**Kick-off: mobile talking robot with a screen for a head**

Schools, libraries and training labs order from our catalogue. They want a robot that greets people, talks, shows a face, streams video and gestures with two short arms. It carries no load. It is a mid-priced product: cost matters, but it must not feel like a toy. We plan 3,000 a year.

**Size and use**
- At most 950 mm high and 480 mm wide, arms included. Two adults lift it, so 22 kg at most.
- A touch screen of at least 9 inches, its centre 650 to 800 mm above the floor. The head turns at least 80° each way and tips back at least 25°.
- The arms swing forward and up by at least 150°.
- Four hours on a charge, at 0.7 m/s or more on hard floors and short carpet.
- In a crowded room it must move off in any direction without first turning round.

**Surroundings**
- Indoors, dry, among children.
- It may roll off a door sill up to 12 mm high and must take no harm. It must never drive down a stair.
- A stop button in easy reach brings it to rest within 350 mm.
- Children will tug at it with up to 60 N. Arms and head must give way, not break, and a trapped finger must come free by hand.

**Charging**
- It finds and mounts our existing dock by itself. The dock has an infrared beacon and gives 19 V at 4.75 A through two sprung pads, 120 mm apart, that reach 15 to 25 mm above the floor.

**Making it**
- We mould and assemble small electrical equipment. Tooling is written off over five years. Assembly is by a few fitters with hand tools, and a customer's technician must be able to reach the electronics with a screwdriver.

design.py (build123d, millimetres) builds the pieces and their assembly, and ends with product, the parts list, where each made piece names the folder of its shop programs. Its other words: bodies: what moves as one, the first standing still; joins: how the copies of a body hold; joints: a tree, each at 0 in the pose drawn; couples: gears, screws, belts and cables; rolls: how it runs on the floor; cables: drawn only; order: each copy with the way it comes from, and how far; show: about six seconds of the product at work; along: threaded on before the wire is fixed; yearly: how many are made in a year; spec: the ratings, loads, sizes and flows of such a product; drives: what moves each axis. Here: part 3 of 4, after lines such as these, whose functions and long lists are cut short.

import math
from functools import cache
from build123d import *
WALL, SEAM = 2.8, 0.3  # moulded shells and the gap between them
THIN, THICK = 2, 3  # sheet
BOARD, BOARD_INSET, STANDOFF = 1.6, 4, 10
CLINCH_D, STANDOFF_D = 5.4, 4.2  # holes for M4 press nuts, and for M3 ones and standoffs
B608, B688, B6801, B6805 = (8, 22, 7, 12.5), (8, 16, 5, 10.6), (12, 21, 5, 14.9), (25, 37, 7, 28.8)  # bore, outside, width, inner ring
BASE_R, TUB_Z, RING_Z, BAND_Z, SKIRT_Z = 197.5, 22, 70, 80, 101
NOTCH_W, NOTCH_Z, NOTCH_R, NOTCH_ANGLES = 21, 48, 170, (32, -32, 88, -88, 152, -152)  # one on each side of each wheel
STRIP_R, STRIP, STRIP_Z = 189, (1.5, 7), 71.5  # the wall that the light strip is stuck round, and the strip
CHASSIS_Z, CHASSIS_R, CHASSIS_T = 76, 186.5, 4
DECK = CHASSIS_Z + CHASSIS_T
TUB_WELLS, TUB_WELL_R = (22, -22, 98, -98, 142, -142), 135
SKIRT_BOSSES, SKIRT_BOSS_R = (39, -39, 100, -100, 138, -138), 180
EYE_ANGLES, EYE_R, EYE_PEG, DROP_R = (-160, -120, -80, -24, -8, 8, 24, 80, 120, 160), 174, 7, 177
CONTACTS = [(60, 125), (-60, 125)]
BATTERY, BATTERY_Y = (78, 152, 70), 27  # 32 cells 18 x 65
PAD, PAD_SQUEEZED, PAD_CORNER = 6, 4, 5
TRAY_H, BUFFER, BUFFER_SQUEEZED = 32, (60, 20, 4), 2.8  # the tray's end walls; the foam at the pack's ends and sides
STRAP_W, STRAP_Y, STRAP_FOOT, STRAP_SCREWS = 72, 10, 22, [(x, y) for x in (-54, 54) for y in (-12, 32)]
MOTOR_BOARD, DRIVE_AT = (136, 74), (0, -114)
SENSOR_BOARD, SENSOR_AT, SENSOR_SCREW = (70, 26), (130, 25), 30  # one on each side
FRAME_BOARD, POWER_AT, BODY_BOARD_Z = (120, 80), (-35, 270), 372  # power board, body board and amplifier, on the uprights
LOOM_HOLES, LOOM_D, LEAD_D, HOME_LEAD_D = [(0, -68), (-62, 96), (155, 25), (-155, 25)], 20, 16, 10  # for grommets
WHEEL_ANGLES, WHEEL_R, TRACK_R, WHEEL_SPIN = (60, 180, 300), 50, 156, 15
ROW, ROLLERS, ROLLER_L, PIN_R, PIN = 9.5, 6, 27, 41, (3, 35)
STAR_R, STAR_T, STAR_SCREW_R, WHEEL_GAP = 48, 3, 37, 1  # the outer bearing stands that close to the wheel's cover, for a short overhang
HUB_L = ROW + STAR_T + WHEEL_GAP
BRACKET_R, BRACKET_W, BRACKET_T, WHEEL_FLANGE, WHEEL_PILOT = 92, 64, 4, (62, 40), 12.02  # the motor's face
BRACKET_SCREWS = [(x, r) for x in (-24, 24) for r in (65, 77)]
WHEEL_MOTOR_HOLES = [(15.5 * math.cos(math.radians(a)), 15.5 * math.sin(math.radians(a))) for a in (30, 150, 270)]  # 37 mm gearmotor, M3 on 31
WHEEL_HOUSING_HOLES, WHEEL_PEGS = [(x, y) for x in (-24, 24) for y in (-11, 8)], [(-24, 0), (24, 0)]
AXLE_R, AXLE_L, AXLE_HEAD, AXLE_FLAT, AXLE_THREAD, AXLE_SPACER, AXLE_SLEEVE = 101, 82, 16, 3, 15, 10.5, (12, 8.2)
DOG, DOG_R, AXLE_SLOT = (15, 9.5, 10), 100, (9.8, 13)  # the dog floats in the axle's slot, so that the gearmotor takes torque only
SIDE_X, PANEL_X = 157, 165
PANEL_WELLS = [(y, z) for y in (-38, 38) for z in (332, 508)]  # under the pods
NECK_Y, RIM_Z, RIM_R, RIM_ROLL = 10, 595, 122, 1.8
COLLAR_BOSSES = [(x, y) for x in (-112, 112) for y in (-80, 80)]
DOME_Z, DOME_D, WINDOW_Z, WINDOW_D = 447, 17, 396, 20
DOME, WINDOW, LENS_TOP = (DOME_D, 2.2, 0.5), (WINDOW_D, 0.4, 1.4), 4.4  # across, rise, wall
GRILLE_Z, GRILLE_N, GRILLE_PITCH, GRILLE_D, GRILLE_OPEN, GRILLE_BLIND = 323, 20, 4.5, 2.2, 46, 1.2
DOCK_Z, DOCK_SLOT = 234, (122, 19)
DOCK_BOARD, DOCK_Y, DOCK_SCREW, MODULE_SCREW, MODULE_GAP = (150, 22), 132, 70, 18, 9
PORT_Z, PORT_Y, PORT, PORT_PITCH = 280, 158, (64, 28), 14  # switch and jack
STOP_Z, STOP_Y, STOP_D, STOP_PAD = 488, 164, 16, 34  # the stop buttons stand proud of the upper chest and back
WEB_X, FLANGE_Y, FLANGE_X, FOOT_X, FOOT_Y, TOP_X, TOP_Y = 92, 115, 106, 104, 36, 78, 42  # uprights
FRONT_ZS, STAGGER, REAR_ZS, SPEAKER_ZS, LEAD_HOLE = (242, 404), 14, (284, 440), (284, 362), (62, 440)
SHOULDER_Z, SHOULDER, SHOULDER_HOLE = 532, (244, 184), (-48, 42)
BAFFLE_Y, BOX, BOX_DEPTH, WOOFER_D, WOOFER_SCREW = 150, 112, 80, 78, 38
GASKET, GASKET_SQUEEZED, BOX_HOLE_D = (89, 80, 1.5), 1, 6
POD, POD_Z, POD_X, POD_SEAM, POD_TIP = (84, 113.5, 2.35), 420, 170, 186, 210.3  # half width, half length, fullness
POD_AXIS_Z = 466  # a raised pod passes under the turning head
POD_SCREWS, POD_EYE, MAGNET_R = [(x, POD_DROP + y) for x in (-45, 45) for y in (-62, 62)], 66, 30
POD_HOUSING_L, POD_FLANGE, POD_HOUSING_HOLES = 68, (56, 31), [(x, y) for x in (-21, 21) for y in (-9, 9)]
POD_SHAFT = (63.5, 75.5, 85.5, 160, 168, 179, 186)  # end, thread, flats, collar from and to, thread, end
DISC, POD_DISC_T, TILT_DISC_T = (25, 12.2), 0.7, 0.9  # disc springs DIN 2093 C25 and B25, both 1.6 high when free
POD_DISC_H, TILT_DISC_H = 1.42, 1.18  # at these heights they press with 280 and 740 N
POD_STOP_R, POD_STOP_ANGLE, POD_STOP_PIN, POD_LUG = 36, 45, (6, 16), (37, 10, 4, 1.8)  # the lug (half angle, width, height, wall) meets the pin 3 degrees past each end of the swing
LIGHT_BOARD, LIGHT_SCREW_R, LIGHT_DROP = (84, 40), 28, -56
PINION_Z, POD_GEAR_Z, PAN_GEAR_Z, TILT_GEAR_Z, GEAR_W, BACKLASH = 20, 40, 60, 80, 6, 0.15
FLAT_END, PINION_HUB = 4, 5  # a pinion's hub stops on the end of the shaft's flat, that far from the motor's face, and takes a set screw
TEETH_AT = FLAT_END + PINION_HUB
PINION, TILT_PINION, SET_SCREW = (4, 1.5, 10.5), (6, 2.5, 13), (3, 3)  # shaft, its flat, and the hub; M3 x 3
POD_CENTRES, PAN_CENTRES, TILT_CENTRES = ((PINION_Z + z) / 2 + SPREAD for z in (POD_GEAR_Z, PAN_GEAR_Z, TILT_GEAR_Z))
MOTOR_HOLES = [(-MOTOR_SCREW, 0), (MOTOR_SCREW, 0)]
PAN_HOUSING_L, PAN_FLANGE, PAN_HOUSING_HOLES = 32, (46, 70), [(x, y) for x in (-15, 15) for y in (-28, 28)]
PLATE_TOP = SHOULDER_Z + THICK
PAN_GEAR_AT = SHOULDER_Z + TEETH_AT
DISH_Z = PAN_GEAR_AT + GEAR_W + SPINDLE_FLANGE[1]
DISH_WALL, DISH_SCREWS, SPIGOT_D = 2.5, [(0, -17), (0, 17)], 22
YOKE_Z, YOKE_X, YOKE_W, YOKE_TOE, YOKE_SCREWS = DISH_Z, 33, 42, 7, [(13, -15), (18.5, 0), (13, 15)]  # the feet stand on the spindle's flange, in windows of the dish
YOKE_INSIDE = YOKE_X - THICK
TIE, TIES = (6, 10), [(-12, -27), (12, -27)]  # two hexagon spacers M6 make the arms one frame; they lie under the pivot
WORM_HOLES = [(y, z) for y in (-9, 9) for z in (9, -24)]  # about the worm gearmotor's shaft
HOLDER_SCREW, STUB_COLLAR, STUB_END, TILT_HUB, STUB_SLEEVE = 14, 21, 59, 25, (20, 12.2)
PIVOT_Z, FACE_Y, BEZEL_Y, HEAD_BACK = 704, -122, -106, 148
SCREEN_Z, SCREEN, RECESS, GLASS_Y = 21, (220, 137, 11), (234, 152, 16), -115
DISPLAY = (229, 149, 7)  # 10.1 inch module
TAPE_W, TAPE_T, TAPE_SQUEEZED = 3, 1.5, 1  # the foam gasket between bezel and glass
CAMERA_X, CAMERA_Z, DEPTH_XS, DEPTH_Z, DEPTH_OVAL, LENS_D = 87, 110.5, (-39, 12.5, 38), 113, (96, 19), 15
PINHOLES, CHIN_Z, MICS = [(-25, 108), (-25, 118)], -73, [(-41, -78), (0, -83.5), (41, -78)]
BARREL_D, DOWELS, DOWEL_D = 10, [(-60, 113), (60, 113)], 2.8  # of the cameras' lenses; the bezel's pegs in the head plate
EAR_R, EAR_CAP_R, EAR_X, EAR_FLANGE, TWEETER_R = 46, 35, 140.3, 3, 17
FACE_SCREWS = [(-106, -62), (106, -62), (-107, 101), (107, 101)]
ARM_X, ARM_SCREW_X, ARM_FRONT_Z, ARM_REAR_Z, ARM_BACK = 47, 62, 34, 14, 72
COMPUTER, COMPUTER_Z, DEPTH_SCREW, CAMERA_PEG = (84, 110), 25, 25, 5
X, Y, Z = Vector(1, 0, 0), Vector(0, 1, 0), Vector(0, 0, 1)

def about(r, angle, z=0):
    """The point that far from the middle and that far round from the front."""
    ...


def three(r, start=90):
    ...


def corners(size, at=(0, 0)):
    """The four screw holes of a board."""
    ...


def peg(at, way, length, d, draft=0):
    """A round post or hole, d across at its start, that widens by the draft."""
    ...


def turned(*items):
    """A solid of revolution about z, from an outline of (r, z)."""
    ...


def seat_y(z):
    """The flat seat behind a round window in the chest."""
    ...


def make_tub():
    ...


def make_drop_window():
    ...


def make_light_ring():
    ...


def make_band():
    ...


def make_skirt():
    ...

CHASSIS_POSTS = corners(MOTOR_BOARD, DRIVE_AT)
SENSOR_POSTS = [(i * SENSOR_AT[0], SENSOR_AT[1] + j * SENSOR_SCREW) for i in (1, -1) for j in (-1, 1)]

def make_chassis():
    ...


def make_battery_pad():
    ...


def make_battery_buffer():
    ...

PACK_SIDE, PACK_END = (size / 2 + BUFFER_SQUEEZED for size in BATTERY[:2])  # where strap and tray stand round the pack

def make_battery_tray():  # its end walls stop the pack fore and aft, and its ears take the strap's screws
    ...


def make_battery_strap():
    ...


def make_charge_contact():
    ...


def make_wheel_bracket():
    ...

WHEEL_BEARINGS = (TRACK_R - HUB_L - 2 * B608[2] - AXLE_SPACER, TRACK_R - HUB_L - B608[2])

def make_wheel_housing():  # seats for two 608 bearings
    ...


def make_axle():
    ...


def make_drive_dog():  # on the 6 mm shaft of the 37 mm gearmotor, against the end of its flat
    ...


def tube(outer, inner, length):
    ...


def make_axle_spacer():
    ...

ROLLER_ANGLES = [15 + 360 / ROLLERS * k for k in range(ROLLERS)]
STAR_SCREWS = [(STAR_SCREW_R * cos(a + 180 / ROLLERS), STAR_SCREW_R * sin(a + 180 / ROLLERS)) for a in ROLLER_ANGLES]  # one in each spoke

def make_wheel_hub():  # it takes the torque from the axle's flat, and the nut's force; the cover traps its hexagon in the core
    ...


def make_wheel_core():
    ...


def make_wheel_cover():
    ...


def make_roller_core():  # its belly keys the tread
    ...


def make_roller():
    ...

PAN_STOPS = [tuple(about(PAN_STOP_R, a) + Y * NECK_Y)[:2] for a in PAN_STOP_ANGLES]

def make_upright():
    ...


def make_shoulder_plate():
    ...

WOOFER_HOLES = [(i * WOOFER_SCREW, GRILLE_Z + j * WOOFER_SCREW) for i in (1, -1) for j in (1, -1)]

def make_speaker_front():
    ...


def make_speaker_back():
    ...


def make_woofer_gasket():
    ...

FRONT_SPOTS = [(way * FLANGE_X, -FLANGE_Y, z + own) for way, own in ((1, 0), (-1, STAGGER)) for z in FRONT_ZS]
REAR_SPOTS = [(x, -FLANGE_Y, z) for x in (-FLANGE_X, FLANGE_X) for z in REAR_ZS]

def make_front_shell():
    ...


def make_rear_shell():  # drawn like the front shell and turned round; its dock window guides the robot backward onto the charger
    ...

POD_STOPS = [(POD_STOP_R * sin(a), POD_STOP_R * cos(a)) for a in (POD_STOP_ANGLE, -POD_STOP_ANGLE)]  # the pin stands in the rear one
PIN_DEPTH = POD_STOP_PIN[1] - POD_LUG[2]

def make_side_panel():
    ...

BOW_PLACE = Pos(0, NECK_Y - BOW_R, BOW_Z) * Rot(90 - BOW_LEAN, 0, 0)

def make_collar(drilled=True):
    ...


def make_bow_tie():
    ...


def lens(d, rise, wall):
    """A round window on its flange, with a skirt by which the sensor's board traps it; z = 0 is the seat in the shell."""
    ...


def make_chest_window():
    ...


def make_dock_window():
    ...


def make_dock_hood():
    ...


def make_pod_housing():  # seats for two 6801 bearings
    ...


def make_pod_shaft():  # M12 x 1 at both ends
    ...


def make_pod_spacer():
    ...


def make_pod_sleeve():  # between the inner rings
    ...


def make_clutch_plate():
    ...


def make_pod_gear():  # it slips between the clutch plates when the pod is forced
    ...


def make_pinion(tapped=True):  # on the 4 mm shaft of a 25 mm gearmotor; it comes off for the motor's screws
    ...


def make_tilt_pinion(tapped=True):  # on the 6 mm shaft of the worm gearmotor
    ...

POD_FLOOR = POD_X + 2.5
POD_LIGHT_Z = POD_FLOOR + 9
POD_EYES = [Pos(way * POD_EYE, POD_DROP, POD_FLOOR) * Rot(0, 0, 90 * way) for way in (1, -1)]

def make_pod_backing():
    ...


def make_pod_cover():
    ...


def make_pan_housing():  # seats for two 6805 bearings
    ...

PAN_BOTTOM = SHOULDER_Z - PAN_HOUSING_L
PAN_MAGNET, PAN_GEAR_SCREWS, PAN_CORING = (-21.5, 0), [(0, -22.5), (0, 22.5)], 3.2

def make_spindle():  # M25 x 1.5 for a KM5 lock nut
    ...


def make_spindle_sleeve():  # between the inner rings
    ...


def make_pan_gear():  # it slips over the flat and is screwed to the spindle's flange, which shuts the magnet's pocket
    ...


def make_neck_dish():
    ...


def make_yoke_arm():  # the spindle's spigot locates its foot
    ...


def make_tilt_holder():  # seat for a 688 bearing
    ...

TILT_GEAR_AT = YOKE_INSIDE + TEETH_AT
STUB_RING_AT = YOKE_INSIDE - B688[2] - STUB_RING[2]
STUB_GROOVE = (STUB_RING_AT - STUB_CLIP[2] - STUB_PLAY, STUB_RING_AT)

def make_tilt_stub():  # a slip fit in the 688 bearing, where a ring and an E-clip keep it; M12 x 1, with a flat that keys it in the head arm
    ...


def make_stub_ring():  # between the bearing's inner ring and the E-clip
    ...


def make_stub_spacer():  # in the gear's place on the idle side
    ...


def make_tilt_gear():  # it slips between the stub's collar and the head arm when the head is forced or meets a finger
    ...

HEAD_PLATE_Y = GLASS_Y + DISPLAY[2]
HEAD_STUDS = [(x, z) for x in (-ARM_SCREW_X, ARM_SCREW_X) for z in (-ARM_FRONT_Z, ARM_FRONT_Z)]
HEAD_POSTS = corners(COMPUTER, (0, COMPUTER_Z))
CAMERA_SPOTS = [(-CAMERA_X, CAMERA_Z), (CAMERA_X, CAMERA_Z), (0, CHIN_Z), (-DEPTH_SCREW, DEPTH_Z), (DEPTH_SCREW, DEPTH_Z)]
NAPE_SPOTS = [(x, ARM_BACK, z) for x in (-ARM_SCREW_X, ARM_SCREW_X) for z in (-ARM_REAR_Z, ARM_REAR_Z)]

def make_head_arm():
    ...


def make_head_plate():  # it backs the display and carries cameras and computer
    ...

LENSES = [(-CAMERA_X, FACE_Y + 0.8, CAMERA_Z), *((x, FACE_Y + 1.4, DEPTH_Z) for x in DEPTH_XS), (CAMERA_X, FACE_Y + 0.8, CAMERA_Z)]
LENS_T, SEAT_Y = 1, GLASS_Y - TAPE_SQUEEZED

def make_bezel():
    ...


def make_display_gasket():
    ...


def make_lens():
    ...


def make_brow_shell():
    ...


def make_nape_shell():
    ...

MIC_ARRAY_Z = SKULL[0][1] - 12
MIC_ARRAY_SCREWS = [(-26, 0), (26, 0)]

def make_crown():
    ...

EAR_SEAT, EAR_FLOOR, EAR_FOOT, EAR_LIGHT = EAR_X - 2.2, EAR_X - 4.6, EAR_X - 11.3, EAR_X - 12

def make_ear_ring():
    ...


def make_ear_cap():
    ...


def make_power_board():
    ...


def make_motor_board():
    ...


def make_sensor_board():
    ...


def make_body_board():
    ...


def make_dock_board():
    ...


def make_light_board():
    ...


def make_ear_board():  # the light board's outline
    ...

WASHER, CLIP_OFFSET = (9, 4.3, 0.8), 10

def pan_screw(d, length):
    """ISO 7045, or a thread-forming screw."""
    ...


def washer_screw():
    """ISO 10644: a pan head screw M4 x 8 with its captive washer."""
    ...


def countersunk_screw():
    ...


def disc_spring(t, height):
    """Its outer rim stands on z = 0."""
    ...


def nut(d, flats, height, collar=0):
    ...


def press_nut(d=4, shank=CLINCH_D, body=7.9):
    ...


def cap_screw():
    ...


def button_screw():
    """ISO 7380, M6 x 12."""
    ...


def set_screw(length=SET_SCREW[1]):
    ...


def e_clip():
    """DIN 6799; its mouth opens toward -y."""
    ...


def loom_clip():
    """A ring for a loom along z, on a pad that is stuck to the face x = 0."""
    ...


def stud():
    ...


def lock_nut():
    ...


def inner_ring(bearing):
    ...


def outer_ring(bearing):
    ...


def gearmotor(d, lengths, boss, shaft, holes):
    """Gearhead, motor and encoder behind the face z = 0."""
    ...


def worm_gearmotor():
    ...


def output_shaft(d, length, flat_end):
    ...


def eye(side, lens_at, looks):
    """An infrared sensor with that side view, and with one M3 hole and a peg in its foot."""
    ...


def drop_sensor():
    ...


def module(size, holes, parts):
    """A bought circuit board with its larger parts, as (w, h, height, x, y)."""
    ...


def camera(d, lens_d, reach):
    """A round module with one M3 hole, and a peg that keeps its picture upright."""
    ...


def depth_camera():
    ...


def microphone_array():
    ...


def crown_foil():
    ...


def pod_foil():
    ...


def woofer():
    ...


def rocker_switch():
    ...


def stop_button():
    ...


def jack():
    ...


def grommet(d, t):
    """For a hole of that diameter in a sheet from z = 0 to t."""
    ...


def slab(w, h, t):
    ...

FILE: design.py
# ---------------------------------------------------------------- places
FLIP, AHEAD, ASTERN = Rot(180, 0, 0), Rot(90, 0, 0), Rot(-90, 0, 0)  # z points down, to the front, to the rear
SIDES = [Rot(0, 0, 0), Rot(0, 0, 180)]
BACK = SIDES[1]
OUTWARD = [Rot(0, 0, a) * AHEAD for a in (90, 270)]
DRIVES = [Rot(0, 0, a) * Pos(0, 0, WHEEL_R) * AHEAD for a in WHEEL_ANGLES]
BRACKET_SEATS = [drive * Pos(x, CHASSIS_Z - BRACKET_T - WHEEL_R, r) * AHEAD for drive in DRIVES for x, r in BRACKET_SCREWS]
AXLES = [drive * Rot(0, 0, WHEEL_SPIN) for drive in DRIVES]
ROWS = [axle * row for axle in AXLES for row in (Pos(0, 0, TRACK_R - ROW) * FLIP, Pos(0, 0, TRACK_R + ROW))]
ROLLER_PLACES = [row * Rot(0, 0, a) * Pos(PIN_R, 0, 0) * AHEAD for row in ROWS for a in ROLLER_ANGLES]
EYES = [Rot(0, 0, a) * Pos(0, -EYE_R, DECK) for a in EYE_ANGLES]
DROPS = [Rot(0, 0, a) * Pos(0, -DROP_R, CHASSIS_Z) * FLIP for a in NOTCH_ANGLES]
PODS = [Pos(0, 0, POD_AXIS_Z) * side for side in OUTWARD]
POD_MOTORS = [pod * Pos(0, -POD_CENTRES, WEB_X) * FLIP for pod in PODS]
POD_GEAR_AT = WEB_X - TEETH_AT - GEAR_W
POD_DISC_AT, TILT_DISC_AT = POD_GEAR_AT - THIN - POD_DISC_H, ARM_X + THIN + TILT_DISC_H  # where the rims of a pair of disc springs meet
AMPLIFIER, BODY = (Pos(0, 0, BODY_BOARD_Z) * side * Pos(0, 0, WEB_X - STANDOFF) * Rot(0, 180, 0) for side in OUTWARD)
POWER = OUTWARD[1] * Pos(*POWER_AT, WEB_X - STANDOFF) * FLIP
BOARD_Z = DECK + STANDOFF
SENSOR_HUBS = [Pos(s * SENSOR_AT[0], SENSOR_AT[1], BOARD_Z) * Rot(0, 0, 90 * s) for s in (1, -1)]
TRAY_Z = DECK + THIN
BUFFERS = ([Pos(0, BATTERY_Y, DECK + TRAY_H - BUFFER[1] / 2 - 2) * side * Pos(0, PACK_END, 0) * AHEAD for side in SIDES]
           + [Pos(0, STRAP_Y, TRAY_Z + BATTERY[2] / 2) * side * Rot(0, 0, 90) * Pos(0, PACK_SIDE, 0) * AHEAD for side in SIDES])
NECK = Pos(0, NECK_Y, 0)
PAN_MOTOR = NECK * Pos(PAN_CENTRES, 0, SHOULDER_Z) * Rot(0, 0, 90)
HEAD = Pos(0, NECK_Y, PIVOT_Z)
EARS = [HEAD * side for side in OUTWARD]
STUBS = [EARS[0], EARS[1] * BACK]
CLIP = NECK * Pos(-YOKE_INSIDE, 6, 640)
TILT_MOTOR = EARS[0] * Pos(0, -TILT_CENTRES, YOKE_INSIDE)
HOLDERS = [ear * Pos(0, 0, YOKE_INSIDE) * FLIP for ear in EARS]
MODULES = [side * Pos(0, seat_y(z) + MODULE_GAP + BOARD, z) * AHEAD for z in (DOME_Z, WINDOW_Z) for side in SIDES]
DOCKS = [side * Pos(0, BOARD - DOCK_Y, DOCK_Z) * AHEAD for side in SIDES]
PORTS = [BACK * Pos(x, -y, z) * AHEAD for x, y, z in ((PORT_PITCH, PORT_Y, PORT_Z), (0, STOP_Y, STOP_Z), (-PORT_PITCH, PORT_Y, PORT_Z))]
STOPS = [PORTS[1], Pos(0, -STOP_Y, STOP_Z) * AHEAD]  # on the back and on the chest
WHEEL_BEARING_PLACES = [drive * Pos(0, 0, r) for drive in DRIVES for r in WHEEL_BEARINGS]
POD_BEARING_PLACES = [pod * Pos(0, 0, x) for pod in PODS for x in (WEB_X - THIN, WEB_X + POD_HOUSING_L - B6801[2])]
PAN_BEARING_PLACES = [NECK * Pos(0, 0, z) for z in (PAN_BOTTOM, PLATE_TOP - B6805[2])]
SMALL_MOTORS = [*POD_MOTORS, PAN_MOTOR]
SMALL_SHAFTS = [*POD_MOTORS, PAN_MOTOR * Rot(0, 0, -90)]
PINIONS = [shaft * Pos(0, 0, TEETH_AT) for shaft in (*SMALL_SHAFTS, TILT_MOTOR)]
SET_SCREWS = [place * Pos(flat + SET_SCREW[1], 0, -PINION_HUB / 2) * Rot(0, 90, 0) for place, (_, flat, _) in zip(PINIONS, (PINION, PINION, PINION, TILT_PINION))]
LIGHTS = [pod * Pos(0, LIGHT_DROP, POD_LIGHT_Z) for pod in PODS] + [ear * Pos(0, 0, EAR_LIGHT - BOARD) for ear in EARS]
MODULE_HOLES = [(-MODULE_SCREW, 0), (MODULE_SCREW, 0)]


def on_face(x, z, y=HEAD_PLATE_Y):
    return HEAD * Pos(x, y, z) * AHEAD


def behind_face(x, z, y=BEZEL_Y):
    return HEAD * Pos(x, y, z) * ASTERN


def at(places, piece):
    return [place * piece for place in places]


def holes(places, spots, z=0, turn=Rot(0, 0, 0)):
    """Places for the screws in those holes of each piece."""
    return [place * Pos(x, y, z) * turn for place in places for x, y in spots]


FOILS = holes(PODS, [(-50, -220), (50, -220)], PANEL_X - WALL, FLIP)
HOMES = holes(PODS, [(0, MAGNET_R)], PANEL_X - WALL, FLIP) + [NECK * Pos(-25.5, 0, PLATE_TOP), EARS[1] * Pos(0, -24, YOKE_X)]
DRIVE, COMPUTER_PLACE = Pos(*DRIVE_AT, BOARD_Z), behind_face(0, COMPUTER_Z, HEAD_PLATE_Y + STANDOFF)
FRAME_SCREWS = holes([AMPLIFIER, BODY, POWER], corners(FRAME_BOARD), BOARD)
BOARD_PINS = holes([FRAME_SCREWS.pop(k) for k in (2, 3)], [(0, 0)], -BOARD - STANDOFF, FLIP)  # one corner each of amplifier and body board lies behind the speaker box, where no driver reaches

if __name__ == "__main__":
    HERE = [Location()]
    m3, m3_long, m4, m4_short, tapping, tapping_long = pan_screw(3, 6), pan_screw(3, 8), pan_screw(4, 8), pan_screw(4, 6), pan_screw(2.9, 9.5), pan_screw(2.9, 13)
    shell_screw, standoff, magnet, hall = pan_screw(4.2, 13), tube(STANDOFF_D, 3, STANDOFF), peg((0, 0, 0), Z, 3, 6), slab(8, 10, 2.5)
    sensor_module, disc, sems, m12_nut = module((44, 22), MODULE_HOLES, [(10, 10, 6, 0, 0)]), make_lens(), washer_screw(), nut(12, 18, 6)
    assembly = Compound(children=[
        Location() * make_chassis(),  # Chassis-1
        Location() * make_tub(),  # Tub-1
        Location() * make_light_ring(),  # Light ring-1
        Pos(0, 0, STRIP_Z) * tube(2 * (STRIP_R + STRIP[0]), 2 * STRIP_R + 0.1, STRIP[1]),  # Light strip-1
        Location() * make_band(),  # Band-1
        Location() * make_skirt(),  # Skirt-1
        *at([Rot(0, 0, a) for a in NOTCH_ANGLES], make_drop_window()),  # Drop window
        *at([Pos(about(TUB_WELL_R, a, CHASSIS_Z - WALL)) * FLIP for a in TUB_WELLS], sems),  # Tub screw
        *at([Pos(about(SKIRT_BOSS_R, a, CHASSIS_Z)) * FLIP for a in SKIRT_BOSSES], shell_screw),  # Skirt screw
        *at(holes(HERE, CONTACTS, TUB_Z), make_charge_contact()),  # Charge contact
        *at(holes(HERE, CONTACTS, TUB_Z + WALL), tube(*WASHER)),  # Contact washer
        *at(holes(HERE, CONTACTS, TUB_Z + WALL + WASHER[2]), nut(4, 7, 3.2)),  # Contact nut
        *at(holes(HERE, LOOM_HOLES, CHASSIS_Z), grommet(LOOM_D, CHASSIS_T)),  # Loom grommet
        Pos(0, 0, DECK) * make_battery_tray(),  # Battery tray-1
        Pos(0, BATTERY_Y, TRAY_Z) * make_battery_pad(),  # Battery pad-1
        *at(BUFFERS, make_battery_buffer()),  # Battery buffer
        Pos(0, BATTERY_Y, TRAY_Z + PAD_SQUEEZED) * slab(*BATTERY),  # Battery-1
        Pos(0, 0, TRAY_Z) * make_battery_strap(),  # Battery strap-1
        *at(holes(HERE, STRAP_SCREWS, TRAY_Z + THIN), m4),  # Strap screw
        *at(holes(HERE, CHASSIS_POSTS + SENSOR_POSTS, DECK), nut(3, 5.5, STANDOFF)),  # Board spacer
        *at(holes(HERE, CHASSIS_POSTS + SENSOR_POSTS, CHASSIS_Z, FLIP), m3_long),  # Spacer screw
        *at(SENSOR_HUBS, make_sensor_board()),  # Sensor board
        *at(holes(HERE, SENSOR_POSTS, BOARD_Z + BOARD), m3),  # Sensor board screw
        *at(holes([AMPLIFIER, BODY, POWER], corners(FRAME_BOARD), -STANDOFF) + [behind_face(*p, HEAD_PLATE_Y) for p in HEAD_POSTS], standoff),  # Standoff
        POWER * make_power_board(),  # Power board-1
        DRIVE * make_motor_board(),  # Motor board-1
        BODY * make_body_board(),  # Body board-1
        AMPLIFIER * module(FRAME_BOARD, corners(FRAME_BOARD), [(40, 30, 14, 0, 0), (14, 36, 12, 34, 0), (14, 36, 12, -34, 0)]),  # Amplifier-1
        *at(holes(HERE, CHASSIS_POSTS, BOARD_Z + BOARD) + FRAME_SCREWS + [behind_face(*p, HEAD_PLATE_Y + STANDOFF + BOARD) for p in HEAD_POSTS], m3),  # Board screw
        *at(BOARD_PINS, set_screw(12)),  # Board pin
        *at(EYES + [pod * place for pod in PODS for place in POD_EYES], eye([(6, 12), (-6, 12)], (0, -6, 7), -Y)),  # Obstacle sensor
        *at(DROPS, drop_sensor()),  # Drop sensor
        *at(holes(EYES + DROPS, [(0, 0)], -CHASSIS_T, FLIP), m3_long),  # Sensor screw
        *at(holes([pod * place for pod in PODS for place in POD_EYES], [(0, 0)], POD_X - POD_FLOOR, FLIP), m3),  # Pod sensor screw
        # wheel drives
        *at(holes(DRIVES, [(0, 0)], BRACKET_R), make_wheel_bracket()),  # Wheel bracket
        *at(BRACKET_SEATS, m4),  # Bracket screw
        *at(holes(DRIVES, [(0, 0)], BRACKET_R), gearmotor(37, (22, 50, 9), (12, 6), 6, WHEEL_MOTOR_HOLES)),  # Wheel motor
        *at(holes(AXLES, [(0, 0)], BRACKET_R), output_shaft(6, 21, DOG_R - BRACKET_R)),  # Wheel motor shaft
        *at(holes(DRIVES, WHEEL_MOTOR_HOLES, BRACKET_R + BRACKET_T), countersunk_screw()),  # Wheel motor screw
        *at(holes(AXLES, [(0, 0)], DOG_R), make_drive_dog()),  # Drive dog
        *at(holes(AXLES, [(0, 0)], AXLE_R), make_axle()),  # Axle
        *at(holes(DRIVES, [(0, 0)], BRACKET_R + BRACKET_T), make_wheel_housing()),  # Wheel housing
        *at(holes(DRIVES, WHEEL_HOUSING_HOLES, BRACKET_R, FLIP), pan_screw(3.5, 13)),  # Wheel housing screw
        *at(WHEEL_BEARING_PLACES, outer_ring(B608)),  # Wheel bearing outer
        *at(WHEEL_BEARING_PLACES, inner_ring(B608)),  # Wheel bearing inner
        *at(holes(AXLES, [(0, 0)], WHEEL_BEARINGS[0] + B608[2]), make_axle_spacer()),  # Axle spacer
        *at(ROWS, make_wheel_hub()),  # Wheel hub
        *at(ROWS, make_wheel_core()),  # Wheel core
        *at(ROWS, make_wheel_cover()),  # Wheel cover
        *at(holes(ROWS, STAR_SCREWS, STAR_T), tapping),  # Wheel screw
        *at(ROLLER_PLACES, make_roller_core()),  # Roller core
        *at(ROLLER_PLACES, make_roller()),  # Roller
        *at(holes(ROLLER_PLACES, [(0, 0)], -PIN[1] / 2), peg((0, 0, 0), Z, PIN[1], PIN[0])),  # Roller pin
        *at(holes(AXLES, [(0, 0)], TRACK_R + HUB_L), tube(16, 8.4, 1.6)),  # Wheel washer
        *at(holes(AXLES, [(0, 0)], TRACK_R + HUB_L + 1.6), nut(8, 13, 6.8, 2.4)),  # Wheel nut
        # frame and torso
        *at(SIDES, make_upright()),  # Upright
        *at(holes(SIDES, [(FOOT_X, -FOOT_Y), (FOOT_X, FOOT_Y)], DECK + THIN), m4_short),  # Foot screw
        *at(holes(SIDES, [(TOP_X, -TOP_Y), (TOP_X, TOP_Y)], SHOULDER_Z - THIN, FLIP), press_nut()),  # Top nut
        *at([side * Pos(WEB_X - THIN, y, z) * Rot(0, -90, 0) for side in SIDES for y, z in PANEL_WELLS], press_nut()),  # Panel nut
        *at([Pos(x, THIN - FLANGE_Y, z) * ASTERN for x in (FLANGE_X, -FLANGE_X) for z in SPEAKER_ZS], press_nut()),  # Speaker nut
        *at([BACK * Pos(x, y + THIN, z) * ASTERN for x, y, z in REAR_SPOTS], press_nut()),  # Rear nut
        *at([side * Pos(WEB_X - THIN, *LEAD_HOLE) * Rot(0, 90, 0) for side in SIDES], grommet(LEAD_D, THIN)),  # Lead grommet
        Pos(*SHOULDER_HOLE, SHOULDER_Z) * grommet(HOME_LEAD_D, THICK),  # Shoulder grommet-1
        Location() * make_shoulder_plate(),  # Shoulder plate-1
        *at(holes(SIDES, [(TOP_X, -TOP_Y), (TOP_X, TOP_Y)], PLATE_TOP), m4),  # Shoulder screw
        *at(holes(HERE, PAN_STOPS, SHOULDER_Z, FLIP), press_nut()),  # Pan stop nut
        *at(holes(HERE, PAN_STOPS, PLATE_TOP), cap_screw()),  # Pan stop screw
        Location() * make_speaker_front(),  # Speaker front-1
        Location() * make_speaker_back(),  # Speaker back-1
        Pos(0, BOX_DEPTH - FLANGE_Y - WALL, GRILLE_Z) * ASTERN * grommet(BOX_HOLE_D, WALL),  # Speaker grommet-1
        Pos(0, GASKET_SQUEEZED - BAFFLE_Y, GRILLE_Z) * AHEAD * make_woofer_gasket(),  # Woofer gasket-1
        Pos(0, -BAFFLE_Y, GRILLE_Z) * AHEAD * woofer(),  # Woofer-1
        *at([Pos(x, -BAFFLE_Y - 3, z) * AHEAD for x, z in WOOFER_HOLES], tapping),  # Woofer screw
        *at([Pos(x, -FLANGE_Y - WALL, z) * AHEAD for x in (FLANGE_X, -FLANGE_X) for z in SPEAKER_ZS], sems),  # Speaker screw
        Location() * make_front_shell(),  # Front shell-1
        *at([Pos(x, y + THIN, z) * ASTERN for x, y, z in FRONT_SPOTS], shell_screw),  # Front screw
        BACK * make_rear_shell(),  # Rear shell-1
        *at([BACK * Pos(x, y - WALL, z) * AHEAD for x, y, z in REAR_SPOTS], sems),  # Rear screw
        *at(SIDES, make_side_panel()),  # Side panel
        *at([side * Pos(WEB_X + WALL, y, z) * Rot(0, 90, 0) for side in SIDES for y, z in PANEL_WELLS], sems),  # Panel screw
        *at([pod * Pos(*p, PANEL_X - PIN_DEPTH) for pod, p in zip(PODS, POD_STOPS)], peg((0, 0, 0), Z, *POD_STOP_PIN[::-1])),  # Pod stop pin
        Location() * make_collar(),  # Collar-1
        *at(holes(HERE, COLLAR_BOSSES, SHOULDER_Z, FLIP), shell_screw),  # Collar screw
        BOW_PLACE * make_bow_tie(),  # Bow tie-1
        *at([side * Pos(0, seat_y(DOME_Z), DOME_Z) * AHEAD for side in SIDES], lens(*DOME)),  # Presence dome
        Pos(0, seat_y(WINDOW_Z), WINDOW_Z) * AHEAD * make_chest_window(),  # Chest window-1
        *at(SIDES, make_dock_window()),  # Dock window
        *at(MODULES[:2], sensor_module),  # Presence sensor
        MODULES[2] * sensor_module,  # Chest sensor-1
        MODULES[3] * sensor_module,  # Compass-1
        *at(DOCKS, make_dock_board()),  # Dock board
        *at(holes(DOCKS, [(0, 0)], BOARD), make_dock_hood()),  # Dock hood
        *at(holes(MODULES, MODULE_HOLES, 0, FLIP) + holes(DOCKS, [(-DOCK_SCREW, 0), (DOCK_SCREW, 0)], 0, FLIP), tapping),  # Module screw
        PORTS[0] * rocker_switch(),  # Main switch-1
        *at(STOPS, stop_button()),  # Stop button
        *at(holes(STOPS, [(0, 0)], -2, FLIP), nut(STOP_D, 19, 3)),  # Stop nut
        PORTS[2] * jack(),  # Charge jack-1
        PORTS[2] * Pos(0, 0, -2) * FLIP * nut(8, 13, 4),  # Jack nut-1
        *at(FOILS, slab(56, 36, 0.3)),  # Touch foil
        # pods
        *at(holes(PODS, [(0, 0)], WEB_X), make_pod_housing()),  # Pod housing
        *at(holes(PODS, POD_HOUSING_HOLES, WEB_X - THIN, FLIP) + holes([NECK], PAN_HOUSING_HOLES, PLATE_TOP), tapping),  # Housing screw
        *at(POD_BEARING_PLACES, outer_ring(B6801)),  # Pod bearing outer
        *at(POD_BEARING_PLACES, inner_ring(B6801)),  # Pod bearing inner
        *at(SMALL_MOTORS, gearmotor(25, (23, 31, 11), (7, 2.5), 4, MOTOR_HOLES)),  # Gearmotor
        *at(SMALL_SHAFTS, output_shaft(PINION[0], 12, FLAT_END)),  # Gearmotor shaft
        *at(holes(POD_MOTORS, MOTOR_HOLES, THIN) + holes([PAN_MOTOR], MOTOR_HOLES, THICK) + holes([TILT_MOTOR], WORM_HOLES, THICK), m3),  # Motor screw
        *at(PINIONS[:3], make_pinion()),  # Pinion
        *at(SET_SCREWS, set_screw()),  # Set screw
        *at(holes(PODS, [(0, 0)], WEB_X - THIN + B6801[2]), make_pod_sleeve()),  # Pod sleeve
        *at(PODS, make_pod_shaft()),  # Pod shaft
        *at(holes(PODS, [(0, 0)], POD_GEAR_AT + GEAR_W + THIN), make_pod_spacer()),  # Pod spacer
        *at([pod * Pos(0, 0, POD_GEAR_AT + z) for pod in PODS for z in (GEAR_W, -THIN)], make_clutch_plate()),  # Clutch plate
        *at(holes(PODS, [(0, 0)], POD_GEAR_AT), make_pod_gear()),  # Pod gear
        *at([pod * Pos(0, 0, POD_DISC_AT) * turn for pod in PODS for turn in (Location(), FLIP)], disc_spring(POD_DISC_T, POD_DISC_H)),  # Pod spring
        *at([pod * Pos(0, 0, z) for pod in PODS for z in (POD_DISC_AT - POD_DISC_H - 6, POD_SHAFT[5])], m12_nut),  # Pod nut
        *at(PODS, make_pod_backing()),  # Pod backing
        *at(PODS, make_pod_cover()),  # Pod cover
        *at(PODS, pod_foil()),  # Pod foil
        *at(holes(PODS, POD_SCREWS, POD_X, FLIP), tapping),  # Pod screw
        *at(LIGHTS[:2], make_light_board()),  # Light board
        *at(holes(LIGHTS[:2], three(LIGHT_SCREW_R), BOARD) + holes(LIGHTS[2:], three(LIGHT_SCREW_R), 0, FLIP), tapping),  # Light screw
        *at(holes(PODS, [(0, MAGNET_R)], POD_FLOOR - 1) + holes([NECK], [PAN_MAGNET], PAN_GEAR_AT + GEAR_W - 3.2) + [EARS[1] * Pos(0, -22, ARM_X - 3)], magnet),  # Home magnet
        *at(HOMES, hall),  # Home sensor
        # neck
        NECK * Pos(0, 0, SHOULDER_Z) * FLIP * make_pan_housing(),  # Pan housing-1
        *at(PAN_BEARING_PLACES, outer_ring(B6805)),  # Pan bearing outer
        *at(PAN_BEARING_PLACES, inner_ring(B6805)),  # Pan bearing inner
        NECK * Pos(0, 0, PAN_BOTTOM + B6805[2]) * make_spindle_sleeve(),  # Spindle sleeve-1
        NECK * make_spindle(),  # Spindle-1

        NECK * Pos(0, 0, PAN_GEAR_AT) * make_pan_gear(),  # Pan gear-1
        *at(holes([NECK], PAN_GEAR_SCREWS, PAN_GEAR_AT + PAN_CORING, FLIP), m3),  # Pan gear screw
        NECK * Pos(0, 0, PAN_BOTTOM) * lock_nut(),  # Spindle nut-1
        NECK * make_neck_dish(),  # Neck dish-1
        *at(holes([NECK], DISH_SCREWS, DISH_Z + DISH_WALL), m3_long),  # Dish screw
        *at([NECK * side for side in SIDES], make_yoke_arm()),  # Yoke arm
        *at(holes([NECK * side for side in SIDES], YOKE_SCREWS, YOKE_Z + THICK), pan_screw(4, 10)),  # Yoke screw
        *at(holes(EARS[:1], TIES, -YOKE_INSIDE), nut(*TIE, 2 * YOKE_INSIDE)),  # Yoke tie
        *at(holes(EARS, TIES, YOKE_X), button_screw()),  # Tie screw
        CLIP * loom_clip(),  # Loom clip-1
        *at(HOLDERS, make_tilt_holder()),  # Tilt holder
        *at(holes(EARS, [(-HOLDER_SCREW, 0), (HOLDER_SCREW, 0)], YOKE_X), tapping),  # Holder screw
        *at(HOLDERS, outer_ring(B688)),  # Tilt bearing outer
        *at(HOLDERS, inner_ring(B688)),  # Tilt bearing inner
        TILT_MOTOR * worm_gearmotor(),  # Tilt motor-1
        TILT_MOTOR * output_shaft(TILT_PINION[0], 13, FLAT_END),  # Tilt motor shaft-1
        PINIONS[3] * make_tilt_pinion(),  # Tilt pinion-1
        # head
        *at([HEAD, HEAD * Rot(0, 180, 0)], make_head_arm()),  # Head arm
        *at(STUBS, make_tilt_stub()),  # Tilt stub
        *at(holes(EARS, [(0, 0)], STUB_RING_AT), make_stub_ring()),  # Stub ring
        *at(holes(EARS, [(0, 0)], STUB_GROOVE[0]), e_clip()),  # Stub clip
        STUBS[0] * Pos(0, 0, TILT_GEAR_AT) * make_tilt_gear(),  # Tilt gear-1
        STUBS[1] * Pos(0, 0, TILT_GEAR_AT) * make_stub_spacer(),  # Stub spacer-1
        *at([STUBS[0] * Pos(0, 0, TILT_DISC_AT) * turn for turn in (FLIP, Location())], disc_spring(TILT_DISC_T, TILT_DISC_H)),  # Tilt spring
        *at([stub * Pos(0, 0, z) for stub, z in zip(STUBS, (TILT_DISC_AT + TILT_DISC_H, ARM_X + THIN))], m12_nut),  # Stub nut
        HEAD * make_head_plate(),  # Head plate-1
        *at([behind_face(*p, HEAD_PLATE_Y) for p in HEAD_STUDS], stud()),  # Arm stud
        *at([behind_face(*p, BEZEL_Y + THIN) for p in HEAD_STUDS], nut(4, 7, 3.2)),  # Arm nut
        *at([on_face(x, z, y - THIN) for x, y, z in NAPE_SPOTS], press_nut()),  # Nape nut
        on_face(0, 0, SEAT_Y + TAPE_T) * make_display_gasket(),  # Display gasket-1
        on_face(0, SCREEN_Z) * slab(*DISPLAY),  # Display-1
        COMPUTER_PLACE * module(COMPUTER, corners(COMPUTER), [(44, 44, 12, 0, 0), (60, 8, 6, 0, 46), (60, 8, 6, 0, -46)]),  # Computer-1
        on_face(*CAMERA_SPOTS[0]) * camera(14, BARREL_D, 12),  # Camera-1
        on_face(*CAMERA_SPOTS[1]) * camera(14, BARREL_D, 12),  # Fill light-1
        on_face(*CAMERA_SPOTS[2]) * camera(12, 3.6, 12.2),  # Chin camera-1
        on_face(0, DEPTH_Z) * depth_camera(),  # Depth camera-1
        *at([behind_face(*p) for p in CAMERA_SPOTS], m3),  # Camera screw
        HEAD * make_bezel(),  # Bezel-1
        *at([on_face(x, z, y + LENS_T) for x, y, z in LENSES[1:4]], disc),  # Dark lens
        *at([on_face(x, z, y + LENS_T) for x, y, z in LENSES[::4]], disc),  # Clear lens
        *at([behind_face(*p, FACE_Y + WALL) for p in MICS], peg((0, 0, 0), Z, 3, 5.5)),  # Microphone
        HEAD * make_brow_shell(),  # Brow shell-1
        *at([behind_face(*p, BEZEL_Y + 2.5) for p in FACE_SCREWS], tapping_long),  # Face screw
        HEAD * make_crown(),  # Crown-1
        HEAD * crown_foil(),  # Crown foil-1
        HEAD * Pos(0, 0, MIC_ARRAY_Z) * microphone_array(),  # Microphone array-1
        *at(holes([HEAD], MIC_ARRAY_SCREWS, MIC_ARRAY_Z - BOARD, FLIP), tapping),  # Array screw
        *at(EARS, make_ear_ring()),  # Ear ring
        *at(LIGHTS[2:], make_ear_board()),  # Ear board
        *at(holes(EARS, [(0, 0)], EAR_SEAT), make_ear_cap()),  # Ear cap
        *at(holes(EARS, [(0, 0)], EAR_SEAT, FLIP), turned((0, 2), (13, 0), (TWEETER_R, 0), (TWEETER_R, 4), (12, 6), (12, 13), (0, 13))),  # Tweeter
        HEAD * make_nape_shell(),  # Nape shell-1
        *at([behind_face(x, z, y + WALL) for x, y, z in NAPE_SPOTS], sems),  # Nape screw
    ])


# ---------------------------------------------------------------- the product
def c(name, *numbers):
    """The names of those copies."""
    return [f"{name}-{k}" for k in numbers or (1,)]


def lot(name, count, k=0, start=0):
    """The names of the k-th lot of that many copies."""
    return c(name, *range(start + k * count + 1, start + (k + 1) * count + 1))


def each(k, *names):
    return [f"{name}-{k + 1}" for name in names]


def spot(place, x=0, y=0, z=0):
    return [round(v, 3) for v in (place * Pos(x, y, z)).position]


def way(place):
    return Vector(*(round(v, 6) for v in place.z_axis.direction))


def made(material, finish, *names, **more):
    return {name: {"folder": name.lower().replace(" ", "_"), "material": material, "finish": finish, **more} for name in names}


def bought(what, *names, **more):
    return {name: {"bought": what, **more} for name in names}


def tapped(spots, into=-1):
    return [{"male": False, "d": 3, "pitch": 0.5, "from": [x, y, 0], "to": [x, y, 5 * into]} for x, y in spots]


def unit(what, name, grams, finish="black plastic", **more):
    return bought(what, name, grams=grams, finish=finish, **more)


WHITE, SILVER, BLACK, MILKY = "white plastic", "#a9a9ab paint", "black plastic", "#e9ebe9 plastic"
WHEEL_MOTOR = "geared DC motor, 37 mm, 15 V 30 W, 50:1, 190 rpm free, 0.9 N m at 153 rpm and 2 A, 2.6 N m at 5.2 A, stall 9 A, with Hall encoder"
SMALL_MOTOR = "geared DC motor, 25 mm, 12 V 4 W, 150:1, 40 rpm at 0.4 N m, stall 1 N m at 0.9 A, with Hall encoder"
WORM_MOTOR = "self-locking worm geared DC motor 12 V 5 W, 150:1, 32 rpm free, rated 0.7 N m, stall 1.4 N m at 1.2 A, with Hall encoder"
PIECES = {
    **made("ABS", WHITE, "Tub", "Skirt", "Front shell", "Rear shell", "Bow tie", "Crown"),
    **made("ABS", SILVER, "Side panel", "Collar", "Bezel", "Brow shell", "Nape shell", "Ear cap"),
    **made("ABS", BLACK, "Neck dish", "Speaker front", "Speaker back", "Dock hood"),
    **made("PC", BLACK, "Band", "Drop window", "Chest window", "Dock window", "Pod backing"),  # a grade that passes infrared
    **made("PC", MILKY, "Light ring", "Ear ring"),  # a grade that scatters light
    **made("PC", "#c2e2c8 plastic", "Pod cover"),
    **made("acrylic", BLACK, "Dark lens", folder="lens"),
    **made("acrylic", "clear", "Clear lens", folder="lens"),
    **made("PA6-GF30", BLACK, "Wheel core", "Wheel cover"),
    **made("PBT-GF30", BLACK, "Wheel housing", "Pod housing", "Pan housing", "Tilt holder"),  # it doesn't swell with damp, so the bearings stay tight
    **made("acetal (POM)", WHITE, "Pod gear", "Pan gear", "Tilt gear"),
    **made("sintered steel", "blackened steel", "Pinion", "Tilt pinion", "Drive dog", "Wheel hub"),
    **made("TPU", "dark grey plastic", "Roller"),
    **made("PA6", BLACK, "Roller core"),
    **made("foam", "black foam", "Battery pad", "Battery buffer", "Woofer gasket", "Display gasket"),
    **made("mild steel S235", "zinc steel", "Chassis"),
    **made("structural steel S355", "zinc steel", "Wheel bracket"),
    **made("steel DC01", "zinc steel", "Battery strap", "Upright", "Shoulder plate", "Yoke arm", "Head arm", "Clutch plate"),
    **made("aluminium 5052-H32", "aluminium", "Head plate", "Battery tray"),
    **made("free-cutting steel 11SMnPb30", "blackened steel", "Axle", "Axle spacer", "Pod shaft", "Pod spacer", "Pod sleeve", "Tilt stub", "Stub spacer", "Stub ring"),
    **made("aluminium 6061-T6", "aluminium", "Spindle sleeve"),
    **made("aluminium 6061-T6", "aluminium", "Spindle", threads=[{"male": True, "d": 25, "pitch": 1.5, "from": [0, 0, PAN_BOTTOM - 9], "to": [0, 0, PAN_BOTTOM + 0.5]}]),
    **made("brass C360", "nickel", "Charge contact"),
    **made("FR4", "green plastic", "Power board", "Motor board", "Sensor board", "Body board", "Dock board", "Light board", "Ear board"),
    # Machine screws and the nuts on the shafts are locked by a dry nylon patch; no liquid thread locker is used, as it cracks ABS and PC.
    # The screws with captive washers take 0.5 N m, and the nuts on the pods' hubs 1.5 N m.
    **bought("ISO7045 M4x6", "Foot screw"),
    **bought("ISO7045 M4x8", "Strap screw", "Bracket screw", "Shoulder screw"),
    **bought("pan head screw M4 x 8 with captive washer, ISO 10644", "Tub screw", "Speaker screw", "Rear screw", "Panel screw", "Nape screw", grams=1.9, finish="zinc steel", material="steel",
             threads=[{"male": True, "d": 4, "pitch": 0.7, "from": [0, 0, 0], "to": [0, 0, WASHER[2] - 8]}]),
    **bought("ISO7045 M4x10", "Yoke screw"),
    **bought("ISO7380 M6x12", "Tie screw"),
    **bought("ISO4026 M3x3", "Set screw"),
    **bought("ISO4026 M3x12", "Board pin"),  # flush with the upright's outside, so that its end stands in the board's hole
    **bought("DIN6799 7", "Stub clip"),
    **bought("ISO4762 M4x6", "Pan stop screw"),
    **bought("ISO7045 M3x6", "Board screw", "Sensor board screw", "Pod sensor screw", "Motor screw", "Camera screw", "Pan gear screw"),
    **bought("ISO7045 M3x8", "Sensor screw", "Spacer screw", "Dish screw"),
    **bought("ISO10642 M3x8", "Wheel motor screw"),
    **bought("TAPPING 2.9x9.5", "Wheel screw", "Woofer screw", "Module screw", "Housing screw", "Pod screw", "Light screw", "Holder screw", "Array screw"),
    **bought("TAPPING 2.9x13", "Face screw"),
    **bought("TAPPING 3.5x13", "Wheel housing screw"),
    **bought("TAPPING 4.2x13", "Skirt screw", "Front screw", "Collar screw"),
    **bought("CLINCH M4", "Top nut", "Panel nut", "Speaker nut", "Rear nut", "Nape nut", "Pan stop nut"),
    **bought("STANDOFF M3x10", "Standoff"),
    **bought("STUD M4x10", "Arm stud"),
    **bought("ISO4032 M4", "Contact nut", "Arm nut"),
    **bought("ISO4035 M12x1", "Pod nut", "Stub nut"),
    **bought("ISO4035 M8x1", "Jack nut"),
    **bought("ISO7040 M8", "Wheel nut"),
    **bought("ISO7089 M8", "Wheel washer"),
    **bought("ISO7089 M4", "Contact washer"),
    **bought("disc spring DIN 2093 C25, 25 x 12.2 x 0.7", "Pod spring", grams=2.1, finish="blackened steel", material="spring steel"),
    **bought("disc spring DIN 2093 B25, 25 x 12.2 x 0.9", "Tilt spring", grams=2.6, finish="blackened steel", material="spring steel"),
    **bought("hardened dowel pin ISO 8734 3 x 35, 58 HRC", "Roller pin", grams=1.9, finish="steel", material="bearing steel 100Cr6"),
    **bought("ISO2338 6x16", "Pod stop pin"),
    **bought("MAGNET 6x3", "Home magnet"),
    **bought("BEARING 608", "Wheel bearing outer", "Wheel bearing inner"),
    **bought("BEARING 688", "Tilt bearing outer", "Tilt bearing inner"),
    **bought("BEARING 6801", "Pod bearing outer", "Pod bearing inner"),
    **bought("BEARING 6805", "Pan bearing outer", "Pan bearing inner"),
    **bought("SWITCH rocker", "Main switch"),
    **bought("JACK 5.5x2.1", "Charge jack"),
    **unit("latching stop button 16 mm with a 30 mm mushroom, one break contact 24 V 1 A", "Stop button", 16, "red plastic", threads=[{"male": True, "d": 16, "pitch": 1, "from": [0, 0, 0], "to": [0, 0, -12]}]),
    **unit("panel nut M16 x 1", "Stop nut", 2, "nickel", threads=[{"male": False, "d": 16, "pitch": 1, "from": [0, 0, 0], "to": [0, 0, 3]}]),
    **unit("rubber grommet for a 20 mm hole", "Loom grommet", 1, "black rubber", material="rubber"),
    **unit("rubber grommet for a 16 mm hole", "Lead grommet", 0.7, "black rubber", material="rubber"),
    **unit("rubber grommet for a 10 mm hole", "Shoulder grommet", 0.4, "black rubber", material="rubber"),
    **unit("rubber grommet for a 6 mm hole and a 3 mm lead", "Speaker grommet", 0.2, "black rubber", material="rubber"),
    **unit("self-adhesive nylon cable clip for a 10 mm loom", "Loom clip", 1.2),
    **unit("hexagon spacer M3 x 10, tapped through", "Board spacer", 1.6, "nickel", material="brass", threads=[{"male": False, "d": 3, "pitch": 0.5, "from": [0, 0, 0], "to": [0, 0, STANDOFF]}]),
    **unit("steel hexagon spacer M6 x 60, 10 across flats, tapped through", "Yoke tie", 29, "zinc steel", material="steel",
           threads=[{"male": False, "d": TIE[0], "pitch": 1, "from": [0, 0, 0], "to": [0, 0, 2 * YOKE_INSIDE]}]),
    **unit("lock nut KM5, M25 x 1.5", "Spindle nut", 28, "zinc steel", material="steel", threads=[{"male": False, "d": 25, "pitch": 1.5, "from": [0, 0, 0], "to": [0, 0, -7]}]),
    **unit(WHEEL_MOTOR, "Wheel motor", 275, "steel", threads=tapped(WHEEL_MOTOR_HOLES)),
    **unit(WHEEL_MOTOR, "Wheel motor shaft", 7, "steel"),
    **unit(SMALL_MOTOR, "Gearmotor", 100, "steel", threads=tapped(MOTOR_HOLES)),
    **unit(SMALL_MOTOR, "Gearmotor shaft", 2, "steel"),
    **unit(WORM_MOTOR, "Tilt motor", 165, "steel", threads=tapped(WORM_HOLES)),
    **unit(WORM_MOTOR, "Tilt motor shaft", 5, "steel"),
    **unit("lithium battery pack 14.8 V 20 Ah, 4S8P 18650, with protection board, charger and thermistor", "Battery", 1750, "blue plastic"),
    **unit("self-adhesive RGB LED strip 5 V 3 W, 7 x 1190", "Light strip", 18, WHITE),
    **unit("infrared obstacle sensor 5 V 0.1 W, I2C with its own pull-ups", "Obstacle sensor", 4, threads=tapped([(0, 0)], 1)),
    **unit("infrared time-of-flight drop sensor 5 V 0.1 W, range 2 m, 25 degree cone, 30 readings a second, I2C with its own pull-ups", "Drop sensor", 7, threads=tapped([(0, 0)], 1)),
    **unit("Fresnel lens cap for a passive infrared sensor, 17 mm, HDPE 0.5 thick with facets inside, focal length 9, 100 degrees, 5 m", "Presence dome", 0.6, "#b4b6b8 plastic", material="HDPE"),
    **unit("passive infrared presence sensor module 5 V", "Presence sensor", 6, "green plastic"),
    **unit("infrared range sensor module 5 V, I2C with its own pull-ups", "Chest sensor", 6, "green plastic"),
    **unit("gyroscope and compass module 5 V, I2C", "Compass", 6, "green plastic"),
    **unit("Hall sensor module 5 V", "Home sensor", 1),
    **unit("self-adhesive capacitive touch foil 5 V", "Touch foil", 1, "copper"),
    **unit("self-adhesive transparent capacitive touch foil 5 V, 150 x 60", "Pod foil", 3, "clear"),
    **unit("self-adhesive capacitive touch foil 5 V, seven zones", "Crown foil", 4, "copper"),
    **unit("class D amplifier module 12 to 19 V, 15 W", "Amplifier", 70, "green plastic"),
    **unit("woofer 3.5 inch, 4 ohm 15 W", "Woofer", 480),
    **unit("tweeter 34 mm, 8 ohm 3 W", "Tweeter", 22),
    **unit("10.1 inch touch display, 1920 x 1200, 5 V 3 W", "Display", 390, "#15181e plastic"),
    **unit("quad-core Android computer module 12 to 19 V 8 W, with heat sink, wireless LAN and antennas", "Computer", 130, "green plastic"),
    **unit("camera module 8 MP, USB 5 V", "Camera", 5, threads=tapped([(0, 0)], 1)),
    **unit("LED fill light module 5 V 0.5 W", "Fill light", 5, "#c9c3a0 plastic", threads=tapped([(0, 0)], 1)),
    **unit("camera module 1 MP, 140 degrees, USB 5 V", "Chin camera", 4, threads=tapped([(0, 0)], 1)),
    **unit("structured-light depth camera module, 58 x 45 degrees, 0.6 to 4 m, USB 5 V 2 W", "Depth camera", 35, threads=tapped([(-DEPTH_SCREW, 0), (DEPTH_SCREW, 0)], 1)),
    **unit("microphone capsule in a rubber boot", "Microphone", 0.2),
    **unit("array of four microphones with voice processor, USB 5 V", "Microphone array", 14, "green plastic"),
}

BODIES, JOINTS, JOINS, ORDER = {"frame": c("Chassis")}, [], [], []


def hinge(name, on, copies, place, **more):
    """A body that turns about the z of that place."""
    BODIES[name] = copies
    JOINTS.append({"name": name, "type": "hinge", "on": on, "moves": name, "at": spot(place), "axis": list(way(place)), **more})


def join(how, these, those):
    JOINS.extend([a, b, how] for a, b in zip(these, those * len(these) if len(those) == 1 else those))


def put(copies, side=None, travel=30):
    return {"put": copies, "from": list(side), "travel": travel} if side else {"put": copies}


def group(name, *steps):
    """What is built aside; it gives the name by which it is put in."""
    ORDER.append({"group": name, "steps": list(steps)})
    return ["@" + name]


def bearing(name, k):
    return each(k, name + " bearing outer", name + " bearing inner")


def wheel_drive(k):
    out, rows = way(DRIVES[k]), []
    for n in (2 * k, 2 * k + 1):
        up, rollers = way(ROWS[n]), []
        for m in range(n * ROLLERS, (n + 1) * ROLLERS):
            tread = put(each(m, "Roller"), way(ROLLER_PLACES[m]), 40)  # it is moulded over its core, not slid on
            rollers.append(put(group(f"roller {m + 1}", put(each(m, "Roller core")), tread, put(each(m, "Roller pin"), way(ROLLER_PLACES[m]), 40)), up))
        rows.append(put(group(f"wheel row {n + 1}", put(each(n, "Wheel core")), put(each(n, "Wheel hub"), up), *rollers, put(each(n, "Wheel cover"), up), put(lot("Wheel screw", ROLLERS, n), up)), out, 80))
    seat = group(f"wheel housing {k + 1}", put(each(k, "Wheel housing")), put(bearing("Wheel", 2 * k), -out, 45), put(each(k, "Axle spacer"), out), put(bearing("Wheel", 2 * k + 1), out),
                 put(each(k, "Axle"), -out, 100))
    join("glue", each(k, "Drive dog"), each(k, "Wheel motor shaft"))  # retaining compound; the flat carries the torque
    join("press", c("Wheel bearing outer", 2 * k + 2), each(k, "Wheel housing"))
    hinge(f"wheel {k + 1}", "frame", each(k, "Axle", "Wheel motor shaft", "Drive dog", "Axle spacer", "Wheel washer", "Wheel nut") + lot("Wheel bearing inner", 2, k)
          + lot("Wheel hub", 2, k) + lot("Wheel core", 2, k) + lot("Wheel cover", 2, k) + lot("Wheel screw", 2 * ROLLERS, k) + lot("Roller pin", 2 * ROLLERS, k), DRIVES[k] * Pos(0, 0, TRACK_R))
    for m in range(2 * k * ROLLERS, 2 * (k + 1) * ROLLERS):
        hinge(f"roller {m + 1}", f"wheel {k + 1}", each(m, "Roller core", "Roller"), ROLLER_PLACES[m])
        join("overmould", each(m, "Roller"), each(m, "Roller core"))
    return group(f"wheel drive {k + 1}", put(each(k, "Wheel bracket")), put(each(k, "Wheel motor", "Wheel motor shaft"), -out, 70), put(lot("Wheel motor screw", 3, k), out),
                 put(each(k, "Drive dog"), out), put(seat, out), put(lot("Wheel housing screw", 4, k), -out, 90),
                 *rows, put(each(k, "Wheel washer"), out), put(each(k, "Wheel nut"), out))


def side_frame(k):
    """An upright with its pod bearings, pod motor and boards."""
    out, upright, boards = way(PODS[k]), each(k, "Upright"), (c("Amplifier"), each(0, "Body board", "Power board"))[k]
    posts, screws = lot("Standoff", 4 * len(boards), 0, 4 * k), lot("Board screw", 4 * len(boards) - 1, 0, 4 + 3 * k)
    seat = group(f"pod housing {k + 1}", put(each(k, "Pod housing")), put(bearing("Pod", 2 * k), -out), put(each(k, "Pod sleeve"), out, 80), put(bearing("Pod", 2 * k + 1), out))
    join("press", c("Pod bearing outer", 2 * k + 2), each(k, "Pod housing"))
    join("press", lot("Top nut", 2, k) + lot("Panel nut", 4, k) + lot("Speaker nut", 2, k) + lot("Rear nut", 2, k) + posts, upright)
    return group(f"side frame {k + 1}", put(upright), put(lot("Top nut", 2, k), -Z, 10), put(lot("Panel nut", 4, k), -out), put(lot("Speaker nut", 2, k), Y, 10), put(lot("Rear nut", 2, k), -Y, 10),
                 put(posts, out, 40), put(each(k, "Board pin"), out, 40), put(each(k, "Lead grommet"), out), put(seat, out), put(lot("Housing screw", 4, k), -out, 40), put(each(k, "Gearmotor", "Gearmotor shaft"), out, 80),
                 put(lot("Motor screw", 2, k), -out, 40), put(each(k, "Pinion"), -out), put(each(k, "Set screw"), way(SET_SCREWS[k]), 10), put(boards, -out), put(screws, -out))
